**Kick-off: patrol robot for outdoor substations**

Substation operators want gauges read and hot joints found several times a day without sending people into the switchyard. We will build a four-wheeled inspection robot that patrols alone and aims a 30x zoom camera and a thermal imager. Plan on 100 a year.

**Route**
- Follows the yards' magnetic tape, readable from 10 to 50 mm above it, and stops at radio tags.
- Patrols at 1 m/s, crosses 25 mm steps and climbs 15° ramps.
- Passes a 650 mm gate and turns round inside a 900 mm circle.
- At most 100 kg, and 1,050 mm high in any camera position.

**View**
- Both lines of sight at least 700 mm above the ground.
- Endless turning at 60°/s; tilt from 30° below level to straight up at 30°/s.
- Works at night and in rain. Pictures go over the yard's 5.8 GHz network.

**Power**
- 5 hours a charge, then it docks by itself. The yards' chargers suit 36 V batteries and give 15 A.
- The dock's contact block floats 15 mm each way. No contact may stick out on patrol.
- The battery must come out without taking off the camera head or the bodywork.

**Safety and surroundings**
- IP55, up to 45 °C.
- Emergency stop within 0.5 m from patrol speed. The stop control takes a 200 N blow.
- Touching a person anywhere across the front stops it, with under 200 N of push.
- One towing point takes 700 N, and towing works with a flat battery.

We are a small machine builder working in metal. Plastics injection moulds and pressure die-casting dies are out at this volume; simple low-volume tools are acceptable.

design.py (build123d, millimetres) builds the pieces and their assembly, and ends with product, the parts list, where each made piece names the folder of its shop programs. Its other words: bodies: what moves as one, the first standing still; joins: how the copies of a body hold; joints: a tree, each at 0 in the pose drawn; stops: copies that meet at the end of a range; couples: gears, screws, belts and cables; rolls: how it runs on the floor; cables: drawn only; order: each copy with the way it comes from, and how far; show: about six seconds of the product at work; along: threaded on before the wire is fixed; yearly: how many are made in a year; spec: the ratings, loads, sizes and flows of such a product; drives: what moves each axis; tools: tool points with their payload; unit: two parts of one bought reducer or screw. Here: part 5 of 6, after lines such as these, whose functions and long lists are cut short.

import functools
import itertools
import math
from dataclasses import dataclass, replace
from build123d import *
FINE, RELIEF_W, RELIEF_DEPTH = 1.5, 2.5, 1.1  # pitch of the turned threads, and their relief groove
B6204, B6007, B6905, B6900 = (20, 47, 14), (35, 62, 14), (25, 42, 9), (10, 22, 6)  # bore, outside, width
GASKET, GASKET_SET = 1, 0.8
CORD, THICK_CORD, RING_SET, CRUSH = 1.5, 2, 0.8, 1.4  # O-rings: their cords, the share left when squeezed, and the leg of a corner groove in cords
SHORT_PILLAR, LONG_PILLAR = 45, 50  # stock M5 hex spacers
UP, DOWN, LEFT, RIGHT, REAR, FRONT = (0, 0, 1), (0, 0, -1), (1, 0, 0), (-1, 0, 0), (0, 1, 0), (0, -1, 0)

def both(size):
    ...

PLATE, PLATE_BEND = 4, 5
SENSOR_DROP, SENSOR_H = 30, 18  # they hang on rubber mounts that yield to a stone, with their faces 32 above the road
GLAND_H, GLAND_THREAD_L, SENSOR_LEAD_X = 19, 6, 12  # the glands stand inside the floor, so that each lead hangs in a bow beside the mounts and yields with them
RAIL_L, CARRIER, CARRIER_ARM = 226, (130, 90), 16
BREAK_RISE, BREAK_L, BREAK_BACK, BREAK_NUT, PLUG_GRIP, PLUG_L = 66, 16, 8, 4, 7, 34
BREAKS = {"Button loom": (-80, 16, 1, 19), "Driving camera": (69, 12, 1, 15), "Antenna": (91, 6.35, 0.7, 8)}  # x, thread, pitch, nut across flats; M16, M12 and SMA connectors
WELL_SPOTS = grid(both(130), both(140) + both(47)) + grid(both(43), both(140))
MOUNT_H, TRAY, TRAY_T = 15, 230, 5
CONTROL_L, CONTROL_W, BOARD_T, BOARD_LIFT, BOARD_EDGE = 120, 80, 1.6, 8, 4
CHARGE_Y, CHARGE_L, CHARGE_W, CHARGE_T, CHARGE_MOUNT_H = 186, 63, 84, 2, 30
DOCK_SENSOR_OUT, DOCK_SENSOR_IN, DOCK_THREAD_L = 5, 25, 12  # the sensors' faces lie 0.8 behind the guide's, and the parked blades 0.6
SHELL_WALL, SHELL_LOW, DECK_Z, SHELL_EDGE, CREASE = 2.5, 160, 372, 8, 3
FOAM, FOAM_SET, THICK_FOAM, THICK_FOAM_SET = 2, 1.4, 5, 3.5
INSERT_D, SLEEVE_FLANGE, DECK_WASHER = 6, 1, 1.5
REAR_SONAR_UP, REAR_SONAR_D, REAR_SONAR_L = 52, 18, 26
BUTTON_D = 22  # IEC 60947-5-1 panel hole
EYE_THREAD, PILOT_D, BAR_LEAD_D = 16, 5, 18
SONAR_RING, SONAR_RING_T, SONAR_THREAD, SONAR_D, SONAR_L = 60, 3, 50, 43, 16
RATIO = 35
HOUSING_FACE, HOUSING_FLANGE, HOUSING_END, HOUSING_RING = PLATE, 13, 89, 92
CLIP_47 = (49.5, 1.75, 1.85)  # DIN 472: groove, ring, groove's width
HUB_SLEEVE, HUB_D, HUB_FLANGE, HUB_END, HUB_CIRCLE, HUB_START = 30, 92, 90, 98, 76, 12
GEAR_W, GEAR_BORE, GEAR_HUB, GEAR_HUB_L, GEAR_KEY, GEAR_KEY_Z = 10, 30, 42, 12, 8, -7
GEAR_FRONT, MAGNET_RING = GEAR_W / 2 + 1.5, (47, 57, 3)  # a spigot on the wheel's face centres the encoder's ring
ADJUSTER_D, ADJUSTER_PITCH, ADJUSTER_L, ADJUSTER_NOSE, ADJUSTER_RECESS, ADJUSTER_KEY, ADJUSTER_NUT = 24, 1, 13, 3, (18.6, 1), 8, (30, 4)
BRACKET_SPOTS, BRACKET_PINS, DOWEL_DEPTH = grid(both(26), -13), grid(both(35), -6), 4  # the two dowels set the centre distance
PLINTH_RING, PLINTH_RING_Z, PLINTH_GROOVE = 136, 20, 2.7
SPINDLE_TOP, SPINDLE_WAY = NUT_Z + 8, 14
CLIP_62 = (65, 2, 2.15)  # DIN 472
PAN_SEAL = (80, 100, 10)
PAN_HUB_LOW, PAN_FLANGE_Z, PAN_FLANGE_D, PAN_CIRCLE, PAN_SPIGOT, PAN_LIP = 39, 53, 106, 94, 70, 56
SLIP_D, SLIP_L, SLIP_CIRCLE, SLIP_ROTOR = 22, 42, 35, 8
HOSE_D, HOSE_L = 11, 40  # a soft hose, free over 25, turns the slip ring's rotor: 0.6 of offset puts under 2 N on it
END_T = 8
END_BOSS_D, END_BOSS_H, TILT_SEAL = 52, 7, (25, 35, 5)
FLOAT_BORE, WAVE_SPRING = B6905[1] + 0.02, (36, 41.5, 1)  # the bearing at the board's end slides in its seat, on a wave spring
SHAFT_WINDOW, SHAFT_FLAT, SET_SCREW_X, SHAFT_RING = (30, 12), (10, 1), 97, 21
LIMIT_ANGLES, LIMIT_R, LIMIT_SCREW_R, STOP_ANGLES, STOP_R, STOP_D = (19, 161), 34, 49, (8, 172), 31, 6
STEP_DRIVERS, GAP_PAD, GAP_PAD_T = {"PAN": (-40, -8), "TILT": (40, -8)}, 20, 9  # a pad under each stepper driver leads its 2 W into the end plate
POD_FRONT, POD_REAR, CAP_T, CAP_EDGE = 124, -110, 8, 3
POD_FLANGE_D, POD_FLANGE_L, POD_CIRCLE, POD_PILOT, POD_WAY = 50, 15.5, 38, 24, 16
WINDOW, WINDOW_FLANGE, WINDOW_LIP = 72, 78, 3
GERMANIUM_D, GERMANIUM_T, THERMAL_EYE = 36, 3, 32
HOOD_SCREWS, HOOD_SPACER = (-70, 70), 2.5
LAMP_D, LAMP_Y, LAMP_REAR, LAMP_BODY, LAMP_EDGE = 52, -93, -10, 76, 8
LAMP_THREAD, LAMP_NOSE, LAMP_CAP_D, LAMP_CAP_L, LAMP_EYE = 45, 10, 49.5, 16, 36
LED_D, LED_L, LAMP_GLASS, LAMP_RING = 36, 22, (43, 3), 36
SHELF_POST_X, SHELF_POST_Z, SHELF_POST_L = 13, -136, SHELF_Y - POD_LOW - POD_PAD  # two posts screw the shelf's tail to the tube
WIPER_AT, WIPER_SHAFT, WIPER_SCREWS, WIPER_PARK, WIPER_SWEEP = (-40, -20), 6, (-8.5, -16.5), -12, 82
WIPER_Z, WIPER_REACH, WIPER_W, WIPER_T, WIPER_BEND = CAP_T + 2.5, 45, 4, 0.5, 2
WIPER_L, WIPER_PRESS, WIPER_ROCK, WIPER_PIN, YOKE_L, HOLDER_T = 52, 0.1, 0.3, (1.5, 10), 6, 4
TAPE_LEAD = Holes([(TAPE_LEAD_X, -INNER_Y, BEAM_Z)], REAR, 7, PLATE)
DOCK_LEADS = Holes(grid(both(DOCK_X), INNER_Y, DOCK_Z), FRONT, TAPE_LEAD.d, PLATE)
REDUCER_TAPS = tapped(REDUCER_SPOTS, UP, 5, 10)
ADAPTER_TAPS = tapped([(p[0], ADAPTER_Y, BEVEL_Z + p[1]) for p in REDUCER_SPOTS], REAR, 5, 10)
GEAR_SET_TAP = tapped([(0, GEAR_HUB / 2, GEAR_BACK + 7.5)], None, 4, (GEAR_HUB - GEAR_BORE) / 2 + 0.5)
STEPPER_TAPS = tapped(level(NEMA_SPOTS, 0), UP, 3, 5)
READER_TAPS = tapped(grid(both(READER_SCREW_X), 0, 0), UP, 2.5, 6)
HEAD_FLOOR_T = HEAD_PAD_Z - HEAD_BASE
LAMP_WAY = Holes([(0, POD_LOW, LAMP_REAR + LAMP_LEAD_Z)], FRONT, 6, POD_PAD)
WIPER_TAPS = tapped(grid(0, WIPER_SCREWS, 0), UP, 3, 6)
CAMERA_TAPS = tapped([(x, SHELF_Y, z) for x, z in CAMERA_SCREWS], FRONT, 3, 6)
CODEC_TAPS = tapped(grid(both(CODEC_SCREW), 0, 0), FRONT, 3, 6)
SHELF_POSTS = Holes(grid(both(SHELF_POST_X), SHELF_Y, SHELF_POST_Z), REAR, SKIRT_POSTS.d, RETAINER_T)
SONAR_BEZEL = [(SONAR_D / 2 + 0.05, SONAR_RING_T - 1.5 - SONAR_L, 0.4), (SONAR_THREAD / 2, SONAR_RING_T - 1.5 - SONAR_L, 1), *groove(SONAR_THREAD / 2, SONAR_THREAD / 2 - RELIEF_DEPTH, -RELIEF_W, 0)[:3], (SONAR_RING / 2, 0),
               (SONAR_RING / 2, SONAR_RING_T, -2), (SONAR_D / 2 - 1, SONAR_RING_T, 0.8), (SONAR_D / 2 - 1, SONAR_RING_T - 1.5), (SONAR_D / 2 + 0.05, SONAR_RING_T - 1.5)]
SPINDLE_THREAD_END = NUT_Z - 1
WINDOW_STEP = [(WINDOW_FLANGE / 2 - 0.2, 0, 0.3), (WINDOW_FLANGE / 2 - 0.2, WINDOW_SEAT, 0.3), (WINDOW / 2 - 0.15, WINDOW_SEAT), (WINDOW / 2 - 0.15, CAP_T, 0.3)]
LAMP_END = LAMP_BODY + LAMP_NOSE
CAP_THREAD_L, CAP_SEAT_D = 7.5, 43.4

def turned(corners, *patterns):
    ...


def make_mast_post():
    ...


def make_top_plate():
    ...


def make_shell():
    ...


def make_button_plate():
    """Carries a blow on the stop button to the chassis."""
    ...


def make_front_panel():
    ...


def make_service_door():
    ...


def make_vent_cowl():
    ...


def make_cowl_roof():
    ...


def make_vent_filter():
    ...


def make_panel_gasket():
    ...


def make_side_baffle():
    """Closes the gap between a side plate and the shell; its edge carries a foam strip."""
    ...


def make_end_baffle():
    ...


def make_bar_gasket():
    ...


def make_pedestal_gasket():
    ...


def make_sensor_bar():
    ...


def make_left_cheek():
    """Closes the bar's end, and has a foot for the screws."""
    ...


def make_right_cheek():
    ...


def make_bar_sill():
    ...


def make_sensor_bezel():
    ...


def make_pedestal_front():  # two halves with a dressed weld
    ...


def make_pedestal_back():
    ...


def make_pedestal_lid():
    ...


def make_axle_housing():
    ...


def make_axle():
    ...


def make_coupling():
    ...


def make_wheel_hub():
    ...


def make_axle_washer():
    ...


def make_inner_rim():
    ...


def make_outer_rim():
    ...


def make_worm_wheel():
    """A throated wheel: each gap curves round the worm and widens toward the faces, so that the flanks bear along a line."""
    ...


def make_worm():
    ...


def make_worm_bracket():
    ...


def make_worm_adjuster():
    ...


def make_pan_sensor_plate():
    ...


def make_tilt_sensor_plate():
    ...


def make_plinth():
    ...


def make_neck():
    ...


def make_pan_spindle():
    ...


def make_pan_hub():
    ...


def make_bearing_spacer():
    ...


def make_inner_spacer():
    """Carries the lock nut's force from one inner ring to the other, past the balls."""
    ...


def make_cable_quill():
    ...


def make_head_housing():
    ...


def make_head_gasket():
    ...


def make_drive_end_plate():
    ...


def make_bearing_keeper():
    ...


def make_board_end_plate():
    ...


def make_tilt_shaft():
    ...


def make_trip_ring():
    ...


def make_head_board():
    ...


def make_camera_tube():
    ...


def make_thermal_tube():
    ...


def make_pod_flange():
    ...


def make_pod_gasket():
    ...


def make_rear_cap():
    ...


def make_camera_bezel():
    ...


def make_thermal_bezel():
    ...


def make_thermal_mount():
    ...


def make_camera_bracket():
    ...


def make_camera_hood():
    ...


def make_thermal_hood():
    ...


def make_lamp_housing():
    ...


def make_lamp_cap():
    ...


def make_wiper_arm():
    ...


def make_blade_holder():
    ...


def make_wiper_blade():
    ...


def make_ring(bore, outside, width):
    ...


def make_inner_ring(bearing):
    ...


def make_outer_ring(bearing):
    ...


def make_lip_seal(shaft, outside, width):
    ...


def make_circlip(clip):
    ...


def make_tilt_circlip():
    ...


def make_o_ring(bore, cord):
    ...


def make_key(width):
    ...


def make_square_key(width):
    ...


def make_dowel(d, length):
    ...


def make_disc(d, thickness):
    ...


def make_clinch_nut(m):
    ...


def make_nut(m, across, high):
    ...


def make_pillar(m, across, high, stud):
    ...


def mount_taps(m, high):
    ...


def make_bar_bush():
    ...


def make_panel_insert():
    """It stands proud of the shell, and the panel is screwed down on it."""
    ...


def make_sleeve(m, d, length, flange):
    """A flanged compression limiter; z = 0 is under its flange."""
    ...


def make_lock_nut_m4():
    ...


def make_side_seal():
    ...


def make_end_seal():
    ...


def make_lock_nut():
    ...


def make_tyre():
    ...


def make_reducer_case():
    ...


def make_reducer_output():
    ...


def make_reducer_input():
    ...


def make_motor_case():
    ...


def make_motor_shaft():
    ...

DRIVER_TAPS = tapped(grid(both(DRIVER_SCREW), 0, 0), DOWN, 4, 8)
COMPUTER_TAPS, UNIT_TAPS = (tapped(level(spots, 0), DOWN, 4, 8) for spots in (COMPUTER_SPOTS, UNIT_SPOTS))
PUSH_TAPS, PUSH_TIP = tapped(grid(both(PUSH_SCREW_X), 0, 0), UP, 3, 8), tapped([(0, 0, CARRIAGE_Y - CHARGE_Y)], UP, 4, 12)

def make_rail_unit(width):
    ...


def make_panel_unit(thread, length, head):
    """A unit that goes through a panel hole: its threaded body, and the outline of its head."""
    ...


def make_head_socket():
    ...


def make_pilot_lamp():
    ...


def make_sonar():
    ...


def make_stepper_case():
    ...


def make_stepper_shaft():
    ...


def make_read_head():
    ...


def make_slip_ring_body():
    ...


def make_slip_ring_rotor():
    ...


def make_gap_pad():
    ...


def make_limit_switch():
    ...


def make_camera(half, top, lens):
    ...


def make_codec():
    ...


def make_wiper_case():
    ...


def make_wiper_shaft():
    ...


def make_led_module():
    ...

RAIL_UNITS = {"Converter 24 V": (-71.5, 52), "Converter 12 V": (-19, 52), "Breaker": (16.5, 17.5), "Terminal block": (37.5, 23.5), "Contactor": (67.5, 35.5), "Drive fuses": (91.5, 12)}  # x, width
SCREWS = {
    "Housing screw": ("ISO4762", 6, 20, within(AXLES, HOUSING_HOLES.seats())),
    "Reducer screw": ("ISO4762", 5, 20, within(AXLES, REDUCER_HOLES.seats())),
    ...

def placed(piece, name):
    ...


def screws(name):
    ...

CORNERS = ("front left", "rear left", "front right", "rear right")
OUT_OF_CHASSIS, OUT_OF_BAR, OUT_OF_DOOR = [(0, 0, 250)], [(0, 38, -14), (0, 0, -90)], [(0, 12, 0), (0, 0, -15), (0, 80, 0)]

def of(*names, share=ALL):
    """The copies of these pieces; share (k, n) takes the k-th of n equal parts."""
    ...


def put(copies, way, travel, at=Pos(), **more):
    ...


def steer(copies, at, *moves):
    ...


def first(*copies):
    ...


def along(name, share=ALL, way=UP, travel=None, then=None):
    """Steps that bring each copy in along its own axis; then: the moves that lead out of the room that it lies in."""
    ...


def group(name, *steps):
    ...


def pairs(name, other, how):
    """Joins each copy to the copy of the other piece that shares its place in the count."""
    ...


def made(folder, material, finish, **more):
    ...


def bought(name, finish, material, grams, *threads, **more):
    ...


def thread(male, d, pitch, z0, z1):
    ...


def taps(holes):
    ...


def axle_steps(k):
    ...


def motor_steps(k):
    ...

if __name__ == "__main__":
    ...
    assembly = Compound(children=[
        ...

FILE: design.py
        *placed(make_mast_post(), "Mast post"),  # Mast post
        *placed(make_top_plate(), "Top plate"),  # Top plate
        *placed(make_pillar(5, 8, SHORT_PILLAR, 7), "Shell pillar"),  # Shell pillar
        *placed(make_panel_unit(20, 12, [(14, 0), (14, 5), (11, 5), (11, 14), (13, 14), (13, 30), (10, 32), (7, 50), (0, 50)]), "Trunk socket"),  # Trunk socket
        *placed(make_head_socket(), "Head socket"),  # Head socket
        *placed(make_side_baffle(), "Side baffle"),  # Side baffle
        *placed(make_side_seal(), "Side seal"),  # Side seal
        *placed(make_end_baffle(), "End baffle"),  # End baffle
        *placed(make_end_seal(), "End seal"),  # End seal
        *placed(make_button_plate(), "Button plate"),  # Button plate
        *placed(make_ring(5.2, 12, DECK_WASHER), "Deck washer"),  # Deck washer
        *placed(make_sleeve(4, INSERT_D, SHELL_WALL + FOAM_SET, 9), "Bar sleeve"),  # Bar sleeve
        *placed(make_bar_gasket(), "Bar gasket"),  # Bar gasket
        *placed(make_pedestal_gasket(), "Pedestal gasket"),  # Pedestal gasket
        *placed(make_shell(), "Shell"),  # Shell
        *placed(make_panel_insert(), "Panel insert"),  # Panel insert
        *placed(make_panel_gasket(), "Panel gasket"),  # Panel gasket
        *placed(make_front_panel(), "Front panel"),  # Front panel
        *placed(make_service_door(), "Service door"),  # Service door
        *placed(make_vent_filter(), "Vent filter"),  # Vent filter
        *placed(make_vent_cowl(), "Vent cowl"),  # Vent cowl
        *placed(make_cowl_roof(), "Cowl roof"),  # Cowl roof
        *placed(make_panel_unit(REAR_SONAR_D, REAR_SONAR_L, [(12, 0), (12, 4, 1), (0, 4)]), "Rear sonar"),  # Rear sonar
        *placed(make_ring(REAR_SONAR_D, 24, GASKET), "Rear sonar seal"),  # Rear sonar seal
        *placed(make_nut(REAR_SONAR_D, 24, 4), "Rear sonar nut"),  # Rear sonar nut
        *placed(make_panel_unit(12, 14, [(23, 0), (22, 13, -6), (0, 14)]), "Antenna"),  # Antenna
        *placed(make_nut(12, 17, 4), "Antenna nut"),  # Antenna nut
        *placed(make_panel_unit(BUTTON_D, 42, [(15, 0), (15, 8), (9, 9), (9, 16), (20, 16), (20, 27, -6), (0, 29)]), "Stop button"),  # Stop button
        *placed(make_panel_unit(BUTTON_D, 36, [(12.5, 0), (12.5, 2, 1), (9, 2), (9, 3), (0, 3)]), "Power switch"),  # Power switch
        *placed(make_panel_unit(BUTTON_D, 36, [(14, 0), (14, 3, 1), (7, 3), (7, 5), (0, 5)]), "Release switch"),  # Release switch
        *placed(make_panel_unit(BUTTON_D, 36, [(13, 0), (13, 5, -2), (0, 5)]), "Rescue socket"),  # Rescue socket
        *placed(make_nut(BUTTON_D, 25, 4), "Button nut"),  # Button nut
        *placed(make_sensor_bar(), "Sensor bar"),  # Sensor bar
        *placed(make_left_cheek(), "Left cheek"),  # Left cheek
        *placed(make_right_cheek(), "Right cheek"),  # Right cheek
        *placed(make_bar_sill(), "Bar sill"),  # Bar sill
        *placed(make_bar_bush(), "Bar bush"),  # Bar bush
        *placed(make_clinch_nut(4), "Bar nut"),  # Bar nut
        *placed(make_sensor_bezel(), "Sensor bezel"),  # Sensor bezel
        *placed(make_ring(SONAR_THREAD + 0.2, SONAR_RING - 1, GASKET), "Bezel seal"),  # Bezel seal
        *placed(make_sonar(), "Ultrasonic unit"),  # Ultrasonic unit
        *placed(make_nut(SONAR_THREAD, 57, 6), "Bezel nut"),  # Bezel nut
        *placed(make_panel_unit(EYE_THREAD, 26, [(10, 0), (10, 3, -1.5), (6, 3), (5, 2), (0, 2.8)]), "Driving camera"),  # Driving camera
        *placed(make_nut(EYE_THREAD, 19, 4), "Driving camera nut"),  # Driving camera nut
        *placed(make_pilot_lamp(), "Pilot lamp"),  # Pilot lamp
        *placed(make_pedestal_front(), "Pedestal front"),  # Pedestal front
        *placed(make_pedestal_back(), "Pedestal back"),  # Pedestal back
        *placed(make_pedestal_lid(), "Pedestal lid"),  # Pedestal lid
        *placed(make_axle_housing(), "Axle housing"),  # Axle housing
        *placed(make_o_ring(HOUSING_RING, THICK_CORD), "Housing ring"),  # Housing ring
        *placed(make_axle(), "Axle"),  # Axle
        *placed(make_coupling(), "Coupling"),  # Coupling
        *placed(make_wheel_hub(), "Wheel hub"),  # Wheel hub
        *placed(make_inner_ring(B6204), "Axle bearing inner"),  # Axle bearing inner
        *placed(make_outer_ring(B6204), "Axle bearing outer"),  # Axle bearing outer
        *placed(make_circlip(CLIP_47), "Axle circlip"),  # Axle circlip
        *placed(make_lip_seal(HUB_SLEEVE, B6204[1], 7), "Axle seal"),  # Axle seal
        *placed(make_square_key(5), "Coupling key"),  # Coupling key
        *placed(make_square_key(6), "Hub key"),  # Hub key
        *placed(make_axle_washer(), "Axle washer"),  # Axle washer
        *placed(make_inner_rim(), "Inner rim"),  # Inner rim
        *placed(make_outer_rim(), "Outer rim"),  # Outer rim
        *placed(make_tyre(), "Tyre"),  # Tyre
        *placed(make_reducer_case(), "Reducer case"),  # Reducer case
        *placed(make_reducer_output(), "Reducer output"),  # Reducer output
        *placed(make_reducer_input(), "Reducer input"),  # Reducer input
        *placed(make_motor_case(), "Motor case"),  # Motor case
        *placed(make_motor_shaft(), "Motor shaft"),  # Motor shaft
        *placed(make_o_ring(PLINTH_RING, THICK_CORD), "Plinth ring"),  # Plinth ring
        *placed(make_o_ring(PAN_SPIGOT, THICK_CORD), "Pan hub ring"),  # Pan hub ring
        *placed(make_plinth(), "Plinth"),  # Plinth
        *placed(make_neck(), "Neck"),  # Neck
        *placed(make_pan_spindle(), "Pan spindle"),  # Pan spindle
        *placed(make_lip_seal(*PAN_SEAL), "Pan seal"),  # Pan seal
        *placed(make_pan_hub(), "Pan hub"),  # Pan hub
        *placed(make_inner_ring(B6007), "Pan bearing inner"),  # Pan bearing inner
        *placed(make_outer_ring(B6007), "Pan bearing outer"),  # Pan bearing outer
        *placed(make_bearing_spacer(), "Bearing spacer"),  # Bearing spacer
        *placed(make_inner_spacer(), "Inner spacer"),  # Inner spacer
        *placed(make_circlip(CLIP_62), "Pan circlip"),  # Pan circlip
        *placed(make_lock_nut(), "Lock nut"),  # Lock nut
        *placed(make_slip_ring_body(), "Slip ring body"),  # Slip ring body
        *placed(make_slip_ring_rotor(), "Slip ring rotor"),  # Slip ring rotor
        *placed(make_cable_quill(), "Cable quill"),  # Cable quill
        *placed(make_ring(SLIP_ROTOR, HOSE_D, HOSE_L), "Drive hose"),  # Drive hose
        *placed(make_worm_wheel(), "Worm wheel"),  # Worm wheel
        *placed(make_key(GEAR_KEY), "Wheel key"),  # Wheel key
        *placed(make_ring(*MAGNET_RING), "Magnet ring"),  # Magnet ring
        *placed(make_worm(), "Worm"),  # Worm
        *placed(make_worm_bracket(), "Worm bracket"),  # Worm bracket
        *placed(make_worm_adjuster(), "Worm adjuster"),  # Worm adjuster
        *placed(make_nut(ADJUSTER_D, *ADJUSTER_NUT), "Adjuster nut"),  # Adjuster nut
        *placed(make_inner_ring(B6900), "Worm bearing inner"),  # Worm bearing inner
        *placed(make_outer_ring(B6900), "Worm bearing outer"),  # Worm bearing outer
        *placed(make_stepper_case(), "Stepper case"),  # Stepper case
        *placed(make_stepper_shaft(), "Stepper shaft"),  # Stepper shaft
        *placed(make_pan_sensor_plate(), "Pan sensor plate"),  # Pan sensor plate
        *placed(make_tilt_sensor_plate(), "Tilt sensor plate"),  # Tilt sensor plate
        *placed(make_read_head(), "Read head"),  # Read head
        *placed(make_head_housing(), "Head housing"),  # Head housing
        *placed(make_head_gasket(), "Head gasket"),  # Head gasket
        *placed(make_drive_end_plate(), "Drive end plate"),  # Drive end plate
        *placed(make_board_end_plate(), "Board end plate"),  # Board end plate
        *placed(make_dowel(4, 12), "Head dowel"),  # Head dowel
        *placed(make_dowel(4, HEAD_FLOOR_T + DOWEL_DEPTH), "Pan bracket dowel"),  # Pan bracket dowel
        *placed(make_dowel(4, END_T + DOWEL_DEPTH), "Tilt bracket dowel"),  # Tilt bracket dowel
        *placed(make_ring(*WAVE_SPRING), "Wave spring"),  # Wave spring
        *placed(make_inner_ring(B6905), "Tilt bearing inner"),  # Tilt bearing inner
        *placed(make_outer_ring(B6905), "Tilt bearing outer"),  # Tilt bearing outer
        *placed(make_bearing_keeper(), "Bearing keeper"),  # Bearing keeper
        *placed(make_tilt_circlip(), "Tilt circlip"),  # Tilt circlip
        *placed(make_lip_seal(*TILT_SEAL), "Tilt seal"),  # Tilt seal
        *placed(make_tilt_shaft(), "Tilt shaft"),  # Tilt shaft
        *placed(make_trip_ring(), "Trip ring"),  # Trip ring
        *placed(make_dowel(STOP_D, 20), "Stop pin"),  # Stop pin
        *placed(make_limit_switch(), "Limit switch"),  # Limit switch
        *placed(make_head_board(), "Head board"),  # Head board
        *placed(make_gap_pad(), "Gap pad"),  # Gap pad
        *placed(make_o_ring(SHAFT_RING, CORD), "Shaft ring"),  # Shaft ring
        *placed(make_o_ring(POD_PILOT, CORD), "Flange ring"),  # Flange ring
        *placed(make_camera_tube(), "Camera tube"),  # Camera tube
        *placed(make_thermal_tube(), "Thermal tube"),  # Thermal tube
        *placed(make_pod_flange(), "Pod flange"),  # Pod flange
        *placed(make_camera_bezel(), "Camera bezel"),  # Camera bezel
        *placed(make_thermal_bezel(), "Thermal bezel"),  # Thermal bezel
        *placed(make_rear_cap(), "Rear cap"),  # Rear cap
        *placed(make_pod_gasket(), "Front gasket"),  # Front gasket
        *placed(make_pod_gasket(), "Rear gasket"),  # Rear gasket
        *placed(turned([(0, 0), *WINDOW_STEP, (0, CAP_T)]), "Camera window"),  # Camera window
        *placed(make_thermal_mount(), "Thermal mount"),  # Thermal mount
        *placed(make_disc(GERMANIUM_D, GERMANIUM_T), "Thermal window"),  # Thermal window
        *placed(make_o_ring(WINDOW, CORD), "Window ring"),  # Window ring
        *placed(make_camera_bracket(), "Camera bracket"),  # Camera bracket
        *placed(make_ring(4, SHELF_POSTS.d, SHELF_POST_L), "Shelf post"),  # Shelf post
        *placed(make_camera(25, 27, 56), "Zoom camera"),  # Zoom camera
        *placed(make_camera(23, 23, 42), "Thermal camera"),  # Thermal camera
        *placed(make_codec(), "Video encoder"),  # Video encoder
        *placed(make_camera_hood(), "Camera hood"),  # Camera hood
        *placed(make_thermal_hood(), "Thermal hood"),  # Thermal hood
        *placed(make_ring(4.3, 7, HOOD_SPACER), "Hood spacer"),  # Hood spacer
        *placed(make_lamp_housing(), "Lamp housing"),  # Lamp housing
        *placed(make_lamp_cap(), "Lamp cap"),  # Lamp cap
        *placed(make_led_module(), "LED module"),  # LED module
        *placed(make_disc(*LAMP_GLASS), "Lamp glass"),  # Lamp glass
        *placed(make_o_ring(LAMP_RING, CORD), "Lamp ring"),  # Lamp ring
        *placed(make_wiper_case(), "Wiper case"),  # Wiper case
        *placed(make_o_ring(WIPER_SHAFT, CORD), "Wiper ring"),  # Wiper ring
        *placed(make_wiper_shaft(), "Wiper shaft"),  # Wiper shaft
        *placed(make_wiper_arm(), "Wiper arm"),  # Wiper arm
        *placed(make_wiper_blade(), "Wiper blade"),  # Wiper blade
        *placed(make_blade_holder(), "Blade holder"),  # Blade holder
        *placed(make_dowel(*WIPER_PIN), "Wiper pin"),  # Wiper pin
        *placed(make_lock_nut_m4(), "Wiper nut"),  # Wiper nut
        *placed(make_rail_unit(RAIL_UNITS["Converter 24 V"][1]), "Converter 24 V"),  # Converter 24 V
        *placed(make_rail_unit(RAIL_UNITS["Converter 12 V"][1]), "Converter 12 V"),  # Converter 12 V
        *placed(make_rail_unit(RAIL_UNITS["Breaker"][1]), "Breaker"),  # Breaker
        *placed(make_rail_unit(RAIL_UNITS["Terminal block"][1]), "Terminal block"),  # Terminal block
        *placed(make_rail_unit(RAIL_UNITS["Contactor"][1]), "Contactor"),  # Contactor
        *placed(make_rail_unit(RAIL_UNITS["Drive fuses"][1]), "Drive fuses"),  # Drive fuses
        *screws("Housing screw"),  # Housing screw
        *screws("Reducer screw"),  # Reducer screw
        *screws("Motor screw"),  # Motor screw
        *screws("Hub bolt"),  # Hub bolt
        *screws("Rim screw"),  # Rim screw
        *screws("Axle screw"),  # Axle screw
        *screws("Driver screw"),  # Driver screw
        *screws("Fan screw"),  # Fan screw
        *screws("Floor sensor screw"),  # Floor sensor screw
        *screws("Sensor foot screw"),  # Sensor foot screw
        *screws("Tray screw"),  # Tray screw
        *screws("Catch screw"),  # Catch screw
        *screws("Nose screw"),  # Nose screw
        *screws("Filter screw"),  # Filter screw
        *screws("Blade guide screw"),  # Blade guide screw
        *screws("Shelf screw"),  # Shelf screw
        *screws("Rail screw"),  # Rail screw
        *screws("Carrier screw"),  # Carrier screw
        *screws("Beam screw"),  # Beam screw
        *screws("Bumper screw"),  # Bumper screw
        *screws("Strap screw"),  # Strap screw
        *screws("Plate screw"),  # Plate screw
        *screws("Unit screw"),  # Unit screw
        *screws("Duct screw"),  # Duct screw
        *screws("Board screw"),  # Board screw
        *screws("Charge frame screw"),  # Charge frame screw
        *screws("Charge mount screw"),  # Charge mount screw
        *screws("Rod screw"),  # Rod screw
        *screws("Push rod screw"),  # Push rod screw
        *screws("Carriage screw"),  # Carriage screw
        *screws("Blade screw"),  # Blade screw
        *screws("Lug screw"),  # Lug screw
        *screws("Bridge screw"),  # Bridge screw
        *screws("Post foot screw"),  # Post foot screw
        *screws("Post head screw"),  # Post head screw
        *screws("Skirt screw"),  # Skirt screw
        *screws("Deck screw"),  # Deck screw
        *screws("Panel screw"),  # Panel screw
        *screws("Bar screw"),  # Bar screw
        *screws("Plinth screw"),  # Plinth screw
        *screws("Neck screw"),  # Neck screw
        *screws("Grease plug"),  # Grease plug
        *screws("Spindle screw"),  # Spindle screw
        *screws("Slip ring screw"),  # Slip ring screw
        *screws("Pan hub screw"),  # Pan hub screw
        *screws("Pan bracket screw"),  # Pan bracket screw
        *screws("Tilt bracket screw"),  # Tilt bracket screw
        *screws("End plate screw"),  # End plate screw
        *screws("Stepper screw"),  # Stepper screw
        *screws("Sensor plate screw"),  # Sensor plate screw
        *screws("Read head screw"),  # Read head screw
        *screws("Keeper screw"),  # Keeper screw
        *screws("Limit switch screw"),  # Limit switch screw
        *screws("Worm set screw"),  # Worm set screw
        *screws("Wheel set screw"),  # Wheel set screw
        *screws("Trip set screw"),  # Trip set screw
        *screws("Pod set screw"),  # Pod set screw
        *screws("Pod flange screw"),  # Pod flange screw
        *screws("Bezel screw"),  # Bezel screw
        *screws("Rear cap screw"),  # Rear cap screw
        *screws("Retainer screw"),  # Retainer screw
        *screws("Camera screw"),  # Camera screw
        *screws("Wiper screw"),  # Wiper screw
        *screws("Hood screw"),  # Hood screw
        *screws("Lamp screw"),  # Lamp screw
    ])

WHITE, HEAD_WHITE, BLACK = "#e4e5e0 paint", "#d9dbd2 paint", "black paint"

SHEET, BAR_STOCK, EPDM = "aluminium 5052-H32", "aluminium 6061-T6", "rubber EPDM"
REDUCER = f"right-angle planetary reducer, 60 mm flange, {RATIO}:1, 45 N m"
MOTOR = "brushless servo motor 36 V 200 W, 0.64 N m, 3000 rpm, with 24 V spring brake of 0.64 N m and 1000-line encoder"
STEPPER, SLIP_RING = "NEMA 17 stepper motor, 1.5 A, 0.42 N m", "capsule slip ring 22 mm, 24 circuits of 2 A"
PUSH_ROD, WIPER_SERVO = "linear actuator 12 V, 40 mm, 50 N, self-locking, with end switches", "sealed wiper servo 12 V, 0.3 N m"

PIECES = {
    "Belly": made("belly", SHEET, BLACK), "Side plate": made("side_plate", SHEET, BLACK), "Side skirt": made("side_skirt", SHEET, WHITE),
    "Bumper beam": made("bumper_beam", BAR_STOCK, BLACK), "Bumper": made("bumper", EPDM, "black rubber"),
    "Inlet filter": made("inlet_filter", "foam", "black rubber"), "Battery tray": made("battery_tray", SHEET, BLACK), "Tray gasket": made("tray_gasket", EPDM, "black rubber"), "Tray catch": made("tray_catch", SHEET, BLACK),
    "Vent cowl": made("vent_cowl", SHEET, WHITE), "Cowl roof": made("cowl_roof", SHEET, WHITE), "Bar sill": made("bar_sill", SHEET, BLACK), "Blade guide": made("blade_guide", "acetal (POM)", "black plastic"),
    "Dock nose": made("dock_nose", BAR_STOCK, BLACK), "Nose gasket": made("nose_gasket", EPDM, "black rubber"), "Filter frame": made("filter_frame", "PA12", "black plastic"),
    "Battery pad": made("battery_pad", "foam", "black rubber"), "Battery strap": made("battery_strap", "steel DC01", "zinc steel"),
    "Equipment plate": made("equipment_plate", "phenolic laminate", "#a8652a plastic"), "Control board": made("control_board", "FR4", "green plastic"), "Board carrier": made("board_carrier", SHEET, "aluminium"),
    "Charge frame": made("charge_frame", "steel DC01", "zinc steel"), "Guide rod": made("guide_rod", "stainless steel 303", "stainless steel"),
    "Charge carriage": made("charge_carriage", "phenolic laminate", "#a8652a plastic"), "Charge blade": made("charge_blade", "copper", "copper"), "Blade seal": made("blade_seal", EPDM, "black rubber"),
    "Bridge": made("bridge", SHEET, "aluminium"), "Mast post": made("mast_post", BAR_STOCK, "aluminium"), "Top plate": made("top_plate", BAR_STOCK, "aluminium"),
    "Shell": made("shell", "ASA", "#e4e5e0 plastic"), "Front panel": made("front_panel", SHEET, WHITE), "Service door": made("service_door", SHEET, WHITE),
    "Side baffle": made("side_baffle", SHEET, BLACK), "End baffle": made("end_baffle", SHEET, BLACK), "Button plate": made("button_plate", BAR_STOCK, "aluminium"),
    "Bar gasket": made("bar_gasket", "foam", "black rubber"), "Pedestal gasket": made("pedestal_gasket", "foam", "light grey rubber"),
    "Panel gasket": made("panel_gasket", "foam", "light grey rubber"), "Vent filter": made("vent_filter", "foam", "black rubber"),
    "Sensor bar": made("sensor_bar", SHEET, BLACK), "Left cheek": made("left_cheek", SHEET, BLACK), "Right cheek": made("right_cheek", SHEET, BLACK),
    "Sensor bezel": made("sensor_bezel", BAR_STOCK, "aluminium", threads=[thread(True, SONAR_THREAD, FINE, -RELIEF_W, SONAR_BEZEL[0][1])]),
    "Pedestal front": made("pedestal_front", SHEET, HEAD_WHITE), "Pedestal back": made("pedestal_back", SHEET, HEAD_WHITE), "Pedestal lid": made("pedestal_lid", SHEET, HEAD_WHITE),
    "Axle housing": made("axle_housing", BAR_STOCK, "aluminium"),
    "Axle": made("axle", "alloy steel 42CrMo4", "steel"), "Coupling": made("coupling", "steel C45", "blackened steel"), "Wheel hub": made("wheel_hub", "steel C45", BLACK),
    "Axle washer": made("axle_washer", "alloy steel 42CrMo4", "zinc steel"), "Inner rim": made("inner_rim", BAR_STOCK, BLACK), "Outer rim": made("outer_rim", BAR_STOCK, "aluminium"),
    "Plinth": made("plinth", BAR_STOCK, "aluminium"), "Neck": made("neck", BAR_STOCK, HEAD_WHITE),
    "Pan spindle": made("pan_spindle", "stainless steel 303", "stainless steel", threads=[thread(True, GEAR_BORE, FINE, SPINDLE_TOP, SPINDLE_THREAD_END)]),
    "Pan hub": made("pan_hub", BAR_STOCK, "aluminium"), "Bearing spacer": made("bearing_spacer", BAR_STOCK, "aluminium"), "Cable quill": made("cable_quill", "acetal (POM)", "black plastic"),
    "Inner spacer": made("inner_spacer", "stainless steel 303", "stainless steel"), "Worm": made("worm", "case-hardening steel 16MnCr5", "steel"), "Worm bracket": made("worm_bracket", BAR_STOCK, "aluminium"),
    "Worm adjuster": made("worm_adjuster", "stainless steel 303", "stainless steel", threads=[thread(True, ADJUSTER_D, ADJUSTER_PITCH, -ADJUSTER_NOSE, -ADJUSTER_L)]),
    "Pan sensor plate": made("pan_sensor_plate", SHEET, "aluminium"), "Tilt sensor plate": made("tilt_sensor_plate", SHEET, "aluminium"),
    "Head housing": made("head_housing", "aluminium A356", HEAD_WHITE), "Head gasket": made("head_gasket", EPDM, "light grey rubber"),
    "Drive end plate": made("drive_end_plate", BAR_STOCK, HEAD_WHITE), "Board end plate": made("board_end_plate", BAR_STOCK, HEAD_WHITE),
    "Bearing keeper": made("bearing_keeper", "stainless spring steel 301", "stainless steel"),
    "Tilt shaft": made("tilt_shaft", "stainless steel 303", "stainless steel"), "Trip ring": made("trip_ring", "mild steel S235", "zinc steel"), "Head board": made("head_board", "FR4", "green plastic"),
    "Camera tube": made("camera_tube", "aluminium 6063-T6", HEAD_WHITE), "Thermal tube": made("thermal_tube", "aluminium 6063-T6", HEAD_WHITE), "Pod flange": made("pod_flange", BAR_STOCK, HEAD_WHITE),
    "Camera bezel": made("camera_bezel", BAR_STOCK, HEAD_WHITE), "Thermal bezel": made("thermal_bezel", BAR_STOCK, HEAD_WHITE), "Rear cap": made("rear_cap", BAR_STOCK, HEAD_WHITE),
    "Front gasket": made("pod_gasket", EPDM, "light grey rubber"), "Rear gasket": made("pod_gasket", EPDM, "light grey rubber"),
    "Thermal mount": made("thermal_mount", BAR_STOCK, BLACK), "Camera bracket": made("camera_bracket", SHEET, BLACK),
    "Camera hood": made("camera_hood", SHEET, HEAD_WHITE), "Thermal hood": made("thermal_hood", SHEET, HEAD_WHITE),
    "Lamp housing": made("lamp_housing", BAR_STOCK, HEAD_WHITE, threads=[thread(True, LAMP_THREAD, FINE, LAMP_END, LAMP_BODY + RELIEF_W)]),
    "Lamp cap": made("lamp_cap", BAR_STOCK, HEAD_WHITE, threads=[thread(False, LAMP_THREAD, FINE, 0, CAP_THREAD_L)]),
    "Wiper arm": made("wiper_arm", "stainless spring steel 301", "blackened steel"), "Wiper blade": made("wiper_blade", EPDM, "black rubber"), "Blade holder": made("blade_holder", SHEET, BLACK),

    **{name: {"bought": f"{standard} M{d}x{length}", "finish": "blackened steel" if name in ("Neck screw", "Grease plug", "Hub bolt") else "stainless steel"}
       for name, (standard, d, length, _) in SCREWS.items()},
    **{name: {"bought": "CLINCH M6"} for name in ("Housing nut", "Lip nut")}, **{name: {"bought": "CLINCH M5"} for name in ("Strap nut", "Tray nut")},
    **{f"{name} bearing {ring}": {"bought": f"BEARING {size}"} for name, size in (("Axle", 6204), ("Worm", 6900)) for ring in ("inner", "outer")},
    **{f"{name} bearing {ring}": bought(f"sealed ball bearing {size}", "steel", "steel", grams) for name, size, masses in (("Pan", "6007, 35 x 62 x 14", (45, 105)), ("Tilt", "6905, 25 x 42 x 9", (13, 29)))
       for ring, grams in zip(("inner", "outer"), masses)},
    "Hanger nut": {"bought": "CLINCH M5"}, "Tail nut": {"bought": "CLINCH M5"}, "Bar nut": {"bought": "CLINCH M4"}, "Filter nut": {"bought": "CLINCH M4"},
    "Skirt standoff": {"bought": "STANDOFF M4x18"}, "Fan standoff": {"bought": "STANDOFF M4x6"},
    "Strap stud": {"bought": "STUD M4x7"}, "Wiper nut": {"bought": "ISO10511 M4"}, "Duct nut": {"bought": "ISO10511 M4"},
    "Head dowel": {"bought": "ISO2338 4x12"}, "Stop pin": {"bought": "ISO2338 6x20"}, "Pan bracket dowel": {"bought": "ISO2338 4x14"}, "Tilt bracket dowel": {"bought": "ISO2338 4x12"},
    "Wiper pin": {"bought": "ISO2338 1.5x10"}, "Shelf post": {"bought": "STANDOFF M4x18"},
    # A stock wheel. Its line contact bears about 230 MPa at 6 N m; the mesh is packed with gear grease.
    "Worm wheel": bought("throated worm wheel, module 1, 60 teeth, for a 16 mm worm, 14 N m, bored 30 H7 with keyway", "bronze", "phosphor bronze", 270, taps(GEAR_SET_TAP)),
    "Wave spring": bought("wave spring washer for a 42 mm bearing seat, 2.5 high when free, 80 N at 1", "steel", "spring steel", 0.8),
    **{f"{name} ring": {"bought": f"ORING {bore}x{CORD}"} for name, bore in (("Window", WINDOW), ("Lamp", LAMP_RING), ("Shaft", SHAFT_RING), ("Flange", POD_PILOT), ("Wiper", WIPER_SHAFT))},
    **{f"{name} ring": {"bought": f"ORING {bore}x{THICK_CORD}"} for name, bore in (("Housing", HOUSING_RING), ("Plinth", PLINTH_RING), ("Pan hub", PAN_SPIGOT))},
    **{name: bought("self-adhesive EPDM foam strip 6 x 6, cut to length", "black rubber", "foam", grams) for name, grams in (("Side seal", 7), ("End seal", 2))},
    "Bumper sleeve": bought("flanged spacer sleeve 5.3 x 7 x 7.5", "stainless steel", "stainless steel", 1.5), "Bar sleeve": bought("flanged compression limiter M4", "brass", "brass", 0.8),
    "Deck washer": bought("sealing washer 5.2 x 12, stainless with a bonded EPDM face", "stainless steel", "stainless steel", 0.8),
    "Cable lug": bought("right-angle ring terminal M3 for 2.5 mm2", "zinc steel", "copper", 1.5),
    "Head socket": bought("keyed bulkhead connector M20 with right-angle plug, 14 poles of 5 A", "black plastic", "plastic", 40, thread(True, 20, 1.5, 0, -12)),
    "Pilot lamp": bought("indicator LED 5 mm, 2 V 10 mA, with leads", "#7a2a20 plastic", "plastic", 1),
    "Tape switch": bought("safety tape switch, normally closed, trips at 25 N, 24 V 1 A, IP67", "yellow rubber", "PVC", 16),
    "Tow eye": bought("DIN 580 M8 eye bolt, A2", "stainless steel", "stainless steel", 50, thread(True, 8, 1.25, 0, -13)),
    "Guide sensor": bought("magnetic guide sensor, 8 points, for 10 to 50 mm over the tape, 12 V, RS-485, IP67", "black plastic", "plastic", 110),
    "Tag reader": bought("RFID tag reader, range 80 mm, 12 V, RS-485, IP67", "black plastic", "plastic", 80),
    "Sensor mount": bought("rubber mount 20 x 30, M5 female both ends", "black rubber", "rubber", 20, *map(taps, mount_taps(5, SENSOR_DROP))),
    "Floor bush": bought("cable gland M12 x 1.5 with sealing ring, IP68, for 3 to 6.5 mm", "black plastic", "PA6", 3, thread(True, 12, FINE, 0, -GLAND_THREAD_L)),
    "Drain": bought("breather drain M8, IP66", "stainless steel", "stainless steel", 6, thread(True, 8, 1.25, 0, -PLATE)),
    "Bar bush": bought("multi-cable grommet with a raised collar, for a 25 mm hole", "black rubber", "rubber EPDM", 4),
    "Bezel seal": bought("flat sealing washer M50, 1 thick", "black rubber", "rubber EPDM", 1),
    "Rear sonar": bought("ultrasonic range sensor M18, 12 V, RS-485, IP67", "black plastic", "plastic", 15, thread(True, REAR_SONAR_D, 1, 0, -20)),
    "Rear sonar seal": bought("flat sealing washer 18 x 24 x 1", "black rubber", "rubber EPDM", 0.3), "Rear sonar nut": bought("panel nut M18 x 1", "brass", "brass", 4, thread(False, REAR_SONAR_D, 1, 0, 4)),
    "Safety relay": bought("safety relay 12 V 2 W, two channels, with two instant contacts and one delayed by 0.8 s, 5 A", "yellow plastic", "plastic", 150, taps(UNIT_TAPS)),
    "Release switch": bought("key switch 22 mm, three positions, two poles, 24 V 3 A, IP65", "stainless steel", "stainless steel", 40, thread(True, BUTTON_D, 1, 0, -14)),
    "Rescue socket": bought("keyed panel socket 22 mm with cap, two poles, 24 V 5 A, IP67", "black plastic", "plastic", 15, thread(True, BUTTON_D, 1, 0, -14)),
    "Drive fuses": bought("two rail fuse terminals with 20 A fuses, 58 V", "grey plastic", "plastic", 40),
    "Dock sensor": bought("inductive proximity sensor M8, flush, range 2 mm, 12 V, IP67", "stainless steel", "stainless steel", 10, thread(True, 8, 1, DOCK_SENSOR_OUT, -DOCK_SENSOR_IN)),
    "Dock sensor nut": bought("lock nut M8 x 1", "brass", "brass", 2, thread(False, 8, 1, 0, 3)),
    **{name: bought(f"rubber cable grommet for a {hole} mm hole", "black rubber", "rubber EPDM", grams) for name, hole, grams in (("Tape lead bush", TAPE_LEAD.d, 0.2), ("Dock lead bush", DOCK_LEADS.d, 0.2), ("Lamp bush", LAMP_WAY.d, 0.2), ("Pod bush", POD_WAY, 0.6))},
    "Rail": bought(f"top-hat rail 35 x 7.5, {RAIL_L} long", "zinc steel", "steel", 90), "Wiring duct": bought("slotted wiring duct 20 x 25, 200 long", "grey plastic", "PVC", 20),
    "Converter 24 V": bought("rail DC-DC converter 36 V to 24 V 60 W", "#30549c plastic", "plastic", 216), "Converter 12 V": bought("rail DC-DC converter 36 V to 12 V 60 W", "#30549c plastic", "plastic", 216),
    "Breaker": bought("rail DC circuit breaker 60 V 32 A", "white plastic", "plastic", 110), "Terminal block": bought("set of rail terminals, plus and minus 57 A, with two 3 A fuses", "grey plastic", "plastic", 90),
    "Contactor": bought("rail contactor 63 A, two poles, 12 V coil", "light grey plastic", "plastic", 230),
    "Fan": bought("fan 60 x 25, 12 V 2 W, IP55", "black plastic", "plastic", 55),
    "Servo driver": bought("servo driver 24 to 48 V, 8 A, 20 A peak, CAN, with quick-stop and forward-enable inputs, 24 V brake supply and brake release input", BLACK, "aluminium", 220, taps(DRIVER_TAPS)),
    "Battery": bought("LiFePO4 battery 36 V 50 Ah in a flame-retardant box, with protection board, charge gauge on RS-485, switched charge port, thermistors, fuse and keyed sockets", "#2b4f8f plastic", "plastic", 16000),
    "Plate mount": bought("rubber mount 15 x 15, M4 female both ends", "black rubber", "rubber", 8, *map(taps, mount_taps(4, MOUNT_H))),
    "Charge mount": bought("hex spacer M5 x 30, female both ends", "zinc steel", "steel", 17, *map(taps, mount_taps(5, CHARGE_MOUNT_H))),
    "Computer": bought("fanless industrial computer 12 V 25 W", "dark grey paint", "aluminium", 800, taps(COMPUTER_TAPS)),
    "Router": bought("industrial Ethernet router, five ports, 12 V 3 W", "dark grey paint", "steel", 220, taps(UNIT_TAPS)), "Radio": bought("5.8 GHz radio bridge 12 V 6 W", "light grey paint", "aluminium", 130, taps(UNIT_TAPS)),
    "Board pillar": bought("hex spacer M3 x 8, male-female", "brass", "brass", 1.5, thread(True, 3, 0.5, 0, -4), thread(False, 3, 0.5, BOARD_LIFT, BOARD_LIFT - 6)),
    **{f"{name} pillar": bought(f"hex spacer M5 x {high}, male-female", "zinc steel", "steel", 19, thread(True, 5, 0.8, 0, -7), thread(False, 5, 0.8, high, high - 10))
       for name, high in (("Shell", SHORT_PILLAR), ("Tail", LONG_PILLAR), ("Hanger", LONG_PILLAR))},
    "Push rod case": bought(PUSH_ROD, "black plastic", "plastic", 55, taps(PUSH_TAPS)), "Push rod": bought(PUSH_ROD, "stainless steel", "stainless steel", 12, taps(PUSH_TIP)),
    "Trunk socket": bought("keyed bulkhead connector M20 with plug, 14 poles of 5 A", "black plastic", "plastic", 45, thread(True, 20, 1.5, 0, -12)),
    **{f"{name} {part}": bought(f"{kind}, {words}", "stainless steel", "brass", round(share * grams), thread(male, *BREAKS[name][1:3], 0, to))
       for name, kind, grams in (("Button loom", "keyed M16 connector, 12 poles of 3 A", 50), ("Driving camera", "keyed M12 connector for USB, shielded", 30), ("Antenna", "SMA coaxial connector", 10))
       for part, words, share, male, to in (("socket", "bulkhead socket", 0.4, True, -BREAK_L), ("socket nut", "panel nut", 0.1, False, BREAK_NUT), ("plug", "cable plug", 0.5, False, PLUG_GRIP + 0.5))},
    "Loom clip": bought("self-adhesive tie mount 20 x 20 with cable tie", "black plastic", "PA6", 1),
    "Panel insert": bought("knurled, flanged press-in nut M4 for plastics", "brass", "brass", 2, thread(False, 4, 0.7, FOAM_SET, -6)),
    "Antenna": bought("puck antenna 5.8 GHz, M12 stud", "#e8e8f0 plastic", "plastic", 35, thread(True, 12, 1, 0, -14)), "Antenna nut": bought("panel nut M12 x 1", "brass", "brass", 4, thread(False, 12, 1, 0, 4)),
    "Stop button": bought("emergency stop button 22 mm, two contacts normally closed, 24 V 3 A, IP65", "#c0281e plastic", "plastic", 45, thread(True, BUTTON_D, 1, 0, -14)),
    "Power switch": bought("latching push button 22 mm, 48 V 3 A, IP65", "stainless steel", "stainless steel", 30, thread(True, BUTTON_D, 1, 0, -14)),
    "Button nut": bought("panel nut M22 x 1", "brass", "brass", 5, thread(False, BUTTON_D, 1, 0, 4)),
    "Ultrasonic unit": bought("ultrasonic range sensor 43 mm, 12 V, RS-485", "black plastic", "plastic", 20), "Bezel nut": bought("lock nut M50 x 1.5, nylon", "black plastic", "PA6", 6, thread(False, SONAR_THREAD, 1.5, 0, 6)),
    "Driving camera": bought("bullet camera M16, USB, 5 V 1 W, IP67", "grey plastic", "plastic", 18, thread(True, 16, 1, 0, -20)), "Driving camera nut": bought("panel nut M16 x 1", "brass", "brass", 4, thread(False, 16, 1, 0, 4)),
    "Axle circlip": bought("DIN 472 circlip 47", "blackened steel", "spring steel", 7, flexible=True), "Pan circlip": bought("DIN 472 circlip 62", "blackened steel", "spring steel", 11, flexible=True),
    "Axle seal": bought("lip seal 30 x 47 x 7, NBR", "black rubber", "rubber NBR", 12), "Pan seal": bought("lip seal 80 x 100 x 10, NBR", "black rubber", "rubber NBR", 40),
    "Tilt circlip": bought("spiral retaining ring VSM-25 for a 25 mm shaft, 0.64 thick, stainless", "stainless steel", "stainless steel", 0.9, flexible=True),
    "Tilt seal": bought("lip seal 25 x 35 x 5, NBR", "black rubber", "rubber NBR", 4),
    "Coupling key": bought("DIN 6885 B key 5 x 5 x 14", "steel", "steel", 2.5), "Hub key": bought("DIN 6885 B key 6 x 6 x 16", "steel", "steel", 4), "Wheel key": bought("DIN 6885 key 8 x 7 x 14", "steel", "steel", 5.5),
    "Tyre": bought("treaded pneumatic tyre 10 x 3.60-5, with tube and bent valve", "#262626 rubber", "rubber NR", 1060),
    "Reducer case": bought(REDUCER, "aluminium", "aluminium", 1250, taps(REDUCER_TAPS), taps(ADAPTER_TAPS)), "Reducer output": bought(REDUCER, "steel", "steel", 250), "Reducer input": bought(REDUCER, "steel", "steel", 120),
    "Motor case": bought(MOTOR, BLACK, "aluminium", 1140), "Motor shaft": bought(MOTOR, "steel", "steel", 160),
    "Lock nut": bought("KM6 lock nut M30 x 1.5", "steel", "steel", 43, thread(False, GEAR_BORE, 1.5, 0, 7)),
    "Adjuster nut": bought("thin lock nut M24 x 1", "brass", "brass", 11, thread(False, ADJUSTER_D, ADJUSTER_PITCH, 0, ADJUSTER_NUT[1])),
    "Slip ring body": bought(SLIP_RING, "black plastic", "plastic", 30), "Slip ring rotor": bought(SLIP_RING, "black plastic", "plastic", 10),
    "Drive hose": bought(f"NBR hose {SLIP_ROTOR} x {HOSE_D}, unbraided, 65 Shore A, {HOSE_L} long", "black rubber", "rubber", 2),
    "Magnet ring": bought("magnetic encoder ring 57 x 47 x 3 with index", "#3a2c25 plastic", "ferrite", 9), "Read head": bought("magnetic encoder read head 3.3 V, 16 bit, with home mark", "black plastic", "plastic", 5, taps(READER_TAPS)),
    "Stepper case": bought(STEPPER, BLACK, "steel", 270, taps(STEPPER_TAPS)), "Stepper shaft": bought(STEPPER, "steel", "steel", 9),
    "Gap pad": bought(f"self-adhesive thermal gap pad {GAP_PAD} x {GAP_PAD} x {GAP_PAD_T}, 3.3 K per watt", "light grey rubber", "silicone", 11),
    "Limit switch": bought("inductive limit switch 8 x 7 x 20, 12 V", "orange plastic", "plastic", 3),
    "Camera window": bought("stepped glass window 78 x 8, coated", "clear", "glass", 88), "Thermal window": bought("germanium window 36 x 3, coated", "#c9a5c4 plastic", "germanium", 16),
    "Zoom camera": bought("zoom block camera 1080p, 30x, 12 V 5 W", "black plastic", "plastic", 300, taps(CAMERA_TAPS)),
    "Thermal camera": bought("thermal camera core 640 x 512 with 25 mm lens, 12 V 3 W", BLACK, "aluminium", 280, taps(CAMERA_TAPS)),
    "Video encoder": bought("network video encoder 12 V 2 W, with a keyed M8 socket, and lamp and wiper outputs", "dark grey paint", "aluminium", 45, taps(CODEC_TAPS)),
    "Hood spacer": bought("spacer 4.3 x 7 x 2.5", "aluminium", "aluminium", 0.2),
    "Catch spacer": bought("spacer 5.3 x 10 x 6", "stainless steel", "stainless steel", 2.7),
    "LED module": bought("LED spot module 12 V 3 W with driver", "#f0e6ea plastic", "aluminium", 25), "Lamp glass": bought("glass disc 43 x 3", "clear", "glass", 10),
    "Wiper case": bought(WIPER_SERVO, "black plastic", "plastic", 18, taps(WIPER_TAPS)),
    "Wiper shaft": bought(WIPER_SERVO, "stainless steel", "stainless steel", 7, thread(True, 4, 0.7, WIPER_Z + WIPER_T, WIPER_Z + 7.5)),
}

WHEEL_PIECES = ("Axle", "Coupling", "Wheel hub", "Axle bearing inner", "Coupling key", "Hub key", "Axle washer", "Axle screw", "Inner rim", "Outer rim", "Tyre", "Hub bolt", "Rim screw", "Reducer output")
BODIES = {
    "chassis": ["Belly-1"],
    **{f"{corner} wheel": of(*WHEEL_PIECES, share=(k, 4)) for k, corner in enumerate(CORNERS)},
    **{f"{corner} rotor": of("Motor shaft", "Reducer input", share=(k, 4)) for k, corner in enumerate(CORNERS)},
    "charge slide": of("Charge carriage", "Charge blade", "Blade screw", "Cable lug", "Lug screw", "Carriage screw", "Push rod"),
    "head": of("Head housing", "Head gasket", "Drive end plate", "Board end plate", "Head dowel", "End plate screw", "Pan hub", "Pan hub ring", "Pan hub screw", "Pan bearing outer", "Bearing spacer", "Pan circlip",
               "Slip ring rotor", "Cable quill", "Drive hose", "Worm adjuster", "Adjuster nut", "Gap pad", "Worm bracket", "Worm bearing outer", "Stepper case", "Stepper screw", "Pan bracket screw", "Tilt bracket screw", "Pan sensor plate", "Tilt sensor plate",
               "Sensor plate screw", "Read head", "Read head screw", "Tilt bearing outer", "Tilt seal", "Stop pin", "Limit switch", "Limit switch screw", "Head board",
               "Pan bracket dowel", "Tilt bracket dowel", "Wave spring", "Bearing keeper", "Keeper screw") + of("Board pillar", "Board screw", share=(1, 2)),
    **{f"{joint} worm": of("Worm", "Worm bearing inner", "Worm set screw", "Stepper shaft", share=(k, 2)) for k, joint in enumerate(("pan", "tilt"))},
    "pods": of("Tilt shaft", "Tilt bearing inner", "Tilt circlip", "Trip ring", "Trip set screw", "Camera tube", "Thermal tube", "Pod flange", "Pod flange screw", "Pod set screw", "Camera bezel", "Thermal bezel", "Rear cap",
               "Front gasket", "Rear gasket", "Bezel screw", "Rear cap screw", "Camera window", "Thermal mount", "Thermal window", "Window ring", "Camera bracket", "Retainer screw", "Zoom camera",
               "Thermal camera", "Video encoder", "Camera screw", "Camera hood", "Thermal hood", "Hood spacer", "Hood screw", "Lamp housing", "Lamp cap", "LED module", "Lamp glass", "Lamp ring",
               "Lamp screw", "Shelf post", "Shelf screw", "Pod bush", "Lamp bush", "Shaft ring", "Flange ring", "Wiper ring", "Wiper case", "Wiper screw") + of("Worm wheel", "Wheel key", "Wheel set screw", "Magnet ring", share=(1, 2)),
    "wiper": of("Wiper shaft", "Wiper arm", "Wiper nut"),
    "wiper blade": of("Blade holder", "Wiper blade", "Wiper pin"),
}

JOINS = [
    *pairs("Side plate", "Belly", "weld"), *pairs("Left cheek", "Sensor bar", "weld"), *pairs("Right cheek", "Sensor bar", "weld"),  # TIG
    *pairs("Bar sill", "Sensor bar", "weld"), *pairs("Side baffle", "Side plate", "weld"), *pairs("Side baffle", "Belly", "weld"), *pairs("End baffle", "Belly", "weld"),  # TIG
    *pairs("Vent cowl", "Service door", "weld"), *pairs("Cowl roof", "Vent cowl", "weld"), *pairs("Cowl roof", "Service door", "weld"),  # TIG
    ["Pedestal front-1", "Pedestal back-1", "weld"], ["Pedestal lid-1", "Pedestal front-1", "weld"], ["Pedestal lid-1", "Pedestal back-1", "weld"],  # TIG, dressed flush
    *[join for name, host in (("Housing nut", "Side plate"), ("Lip nut", "Side plate"), ("Filter nut", "Side plate"), ("Skirt standoff", "Side plate"), ("Strap nut", "Battery strap"), ("Tray nut", "Belly"), ("Hanger nut", "Belly"), ("Tail nut", "Side plate"), ("Fan standoff", "Service door"), ("Strap stud", "Battery strap"),
                              ("Panel insert", "Shell"), ("Axle bearing inner", "Axle"), ("Axle bearing outer", "Axle housing"), ("Axle seal", "Axle housing"), ("Coupling", "Axle"), ("Coupling key", "Axle"),
                              ("Hub key", "Axle"), ("Pan bearing outer", "Pan hub"), ("Pan seal", "Neck"), ("Worm bearing inner", "Worm"),
                              ("Head dowel", "Head housing"), ("Stop pin", "Board end plate"),
                              ("Pan bracket dowel", "Head housing"), ("Tilt bracket dowel", "Drive end plate"), ("Shelf post", "Camera bracket"), ("Wiper pin", "Blade holder"),
                              ("Tape lead bush", "Belly"), ("Dock lead bush", "Belly"), ("Bar bush", "Shell"), ("Pod bush", "Pod flange")) for join in pairs(name, host, "press")],
    *[join for name, host in (("Pan bearing inner", "Pan spindle"), ("Tilt bearing inner", "Tilt shaft")) for join in pairs(name, host, "press")],
    *pairs("Reducer input", "Motor shaft", "press"),  # a keyed slide fit, gripped by the reducer's own clamp ring
    ["Tilt bearing outer-1", "Drive end plate-1", "press"], ["Tilt seal-1", "Drive end plate-1", "press"], ["Tilt seal-2", "Board end plate-1", "press"],
    *[[nut, host, "press"] for k, host in enumerate(of("Left cheek", "Right cheek", "Bar sill")) for nut in of("Bar nut", share=(k, 4))],
    ["Lamp bush-1", "Camera tube-1", "press"], ["Lamp bush-2", "Thermal tube-1", "press"], ["Wheel key-1", "Pan spindle-1", "press"], ["Wheel key-2", "Tilt shaft-1", "press"],
    *[join for name, host in (("Tape switch", "Bumper beam"), ("Gap pad", "Board end plate"), ("Loom clip", "Shell"), ("Battery pad", "Battery tray"), ("Ultrasonic unit", "Sensor bezel"), ("Pilot lamp", "Sensor bar"),
                              ("Magnet ring", "Worm wheel"), ("Thermal window", "Thermal mount"), ("Wiper blade", "Blade holder"),
                              ("Side seal", "Side baffle"), ("End seal", "End baffle"), ("Pedestal gasket", "Shell")) for join in pairs(name, host, "glue")],
    ["Cable quill-1", "Pan sensor plate-1", "press"], ["Drive hose-1", "Cable quill-1", "press"], ["Drive hose-1", "Slip ring rotor-1", "glue"],  # rubber-grade cyanoacrylate
    # Every screw in metal goes in with medium threadlocker. Listed are those that turn, the bearing keeper's, and those that it seals in an outer wall; all still unscrew
    *[join for name, host in (("Axle screw", "Axle"), ("Hub bolt", "Wheel hub"), ("Rim screw", "Outer rim"), ("Lock nut", "Pan spindle"), ("Worm set screw", "Worm"), ("Wheel set screw", "Worm wheel"),
                              ("Trip set screw", "Trip ring"), ("Keeper screw", "Drive end plate"), ("Pod set screw", "Pod flange"), ("Housing screw", "Axle housing"), ("Reducer screw", "Axle housing"), ("Driver screw", "Side plate"),
                              ("Floor sensor screw", "Belly"), ("Beam screw", "Belly"), ("Charge mount screw", "Belly"), ("Dock sensor", "Dock nose"), ("Pan hub screw", "Head housing"),
                              ("Pan bracket screw", "Head housing"), ("Tilt bracket screw", "Drive end plate"), ("Wiper screw", "Camera bezel"), ("Skirt screw", "Skirt standoff"), ("Strap screw", "Strap nut"), ("Grease plug", "Neck")) for join in pairs(name, host, "glue")],
    *[[screw, f"{kind} tube-1", "glue"] for k, kind in enumerate(("Camera", "Thermal")) for screw in of("Pod flange screw", "Lamp screw", "Hood screw", "Shelf screw", share=(k, 2))],
    *[[f"Catch screw-{k + 1}", f"Tray nut-{len(WELL_SPOTS) + k + 1}", "glue"] for k in range(2)],
    *[[f"{unit}-1", "Rail-1", "snap"] for unit in RAIL_UNITS],
]

PAN_DRIVE = of("Worm bracket", "Worm", "Worm bearing inner", "Worm bearing outer", "Worm set screw", "Worm adjuster", "Adjuster nut", "Stepper case", "Stepper shaft", "Stepper screw",
               "Read head", "Read head screw", "Sensor plate screw", share=(0, 2)) + of("Pan sensor plate")

# The pan drive lies back, out of mesh, while the throated wheel comes up past it; it is then pushed home and pinned.
# The tilt shaft is pressed into its located bearing while a tube backs the inner ring through the seal's empty seat; the circlip and the seal follow, over a fitting sleeve.
# The floating bearing is pressed onto the bare shaft, and the board's end plate slides over it, with the wave spring held in its seat by grease.
# Cables are plugged as their units go in, and the tyres are blown up after the rim screws are tight
# The head board's leads are 150 longer than their way, and are plugged while its end plate still stands beside the housing. The pod leads then hang out of the shaft's ends,
# pass into the pods as these slide on, and are plugged into the video encoders through the pods' open tails; the rear caps come last.
# The shell comes down with its own leads hanging out of its rear opening. Through that opening the sonar and pilot lamp leads are plugged into the control board,
# and the buttons, the driving camera and the antenna into the carrier's three sockets; unplugged there, the shell lifts free.
# The inlet filters come last, with the robot on its wheels, as they do in service.
# The battery comes last of the chassis, from below: with the robot on stands it is lowered on its tray, and nothing else comes off.
ORDER = [
    first("Belly-1"), *along("Tray nut"), *along("Hanger nut"),
    *[group(f"side {k + 1}", first(f"Side plate-{k + 1}"), along("Housing nut", (k, 2)), along("Lip nut", (k, 2)), along("Tail nut", (k, 2)), along("Filter nut", (k, 2)),
            along("Skirt standoff", (k, 2), DOWN, 25)) for k in range(2)],
    put("@side 1", LEFT, 60), put("@side 2", RIGHT, 60), put(of("Side baffle"), UP, 170), *along("End baffle", way=REAR, travel=40),
    *along("Sensor mount", way=DOWN), *along("Floor sensor screw"), put(of("Guide sensor", "Tag reader"), DOWN, 20), *along("Sensor foot screw", travel=30),
    *along("Tape lead bush", then=OUT_OF_CHASSIS), *along("Dock lead bush", then=OUT_OF_CHASSIS),
    group("nose", first("Dock nose-1"), along("Dock sensor", travel=35), along("Dock sensor nut")), *along("Nose gasket"), put("@nose", REAR, 20), *along("Nose screw", then=OUT_OF_CHASSIS),
    put("Bumper beam-1", FRONT, 20), *[step for k, x in enumerate(both(15)) for step in along("Beam screw", (k, 2), then=[(-x, 0, 0), *OUT_OF_CHASSIS])],
    *along("Tape switch"), *along("Bumper"), *along("Bumper sleeve", travel=20), *along("Bumper screw"), *along("Tow eye", travel=20),
    *along("Servo driver", travel=42, then=OUT_OF_CHASSIS), *along("Driver screw"), *along("Hanger pillar", travel=10, then=OUT_OF_CHASSIS),
    steer("Rail-1", Pos(), (0, 10, 0), *OUT_OF_CHASSIS), *along("Rail screw", then=OUT_OF_CHASSIS), *[put(f"{unit}-1", FRONT, 90) for unit in RAIL_UNITS],
    group("carrier", first("Board carrier-1"), *[along(f"{name} {part}", travel=20) for name in BREAKS for part in ("socket", "socket nut")]),
    put("@carrier", UP, 120), *along("Carrier screw", then=OUT_OF_CHASSIS),
    *[step for k in range(4) for step in axle_steps(k) + motor_steps(k)], *along("Floor bush", then=[(0, 10, 0), *OUT_OF_CHASSIS]),
    group("carriage", first("Charge carriage-1"), along("Guide rod", travel=70)),
    group("charger", first("Charge frame-1"), put(of("Charge mount"), DOWN, 10), along("Charge frame screw"), put(of("Push rod case", "Push rod"), FRONT, 15), along("Push rod screw"),
          put("@carriage", UP, 30), along("Rod screw"), along("Carriage screw"), along("Charge blade"), along("Blade screw"), along("Cable lug"), along("Lug screw")),
    steer("@charger", Pos(), (0, -130, 0), *OUT_OF_CHASSIS), *along("Charge mount screw"), *along("Blade seal"), *along("Blade guide"), *along("Blade guide screw"),
    *[step for k in range(2) for step in (group(f"strap {k + 1}", first(f"Battery strap-{k + 1}"), along("Strap nut", (k, 2)), along("Strap stud", (k, 2), DOWN), along("Plate mount", (k, 2))), put(f"@strap {k + 1}", UP, 250))],
    *along("Strap screw"),
    group("equipment", first("Equipment plate-1"), put(of("Computer", "Router", "Radio", "Safety relay", "Wiring duct"), UP, 10), along("Unit screw"), along("Duct screw"), along("Duct nut")),
    put("@equipment", UP, 80), *along("Plate screw"), *along("Board pillar", (0, 2), travel=70), *along("Control board", travel=70), *along("Board screw", (0, 2), travel=70),
    group("mast", first("Bridge-1"), along("Trunk socket"), along("Mast post"), along("Post foot screw"), along("Top plate"), along("Post head screw"), along("Head socket")),
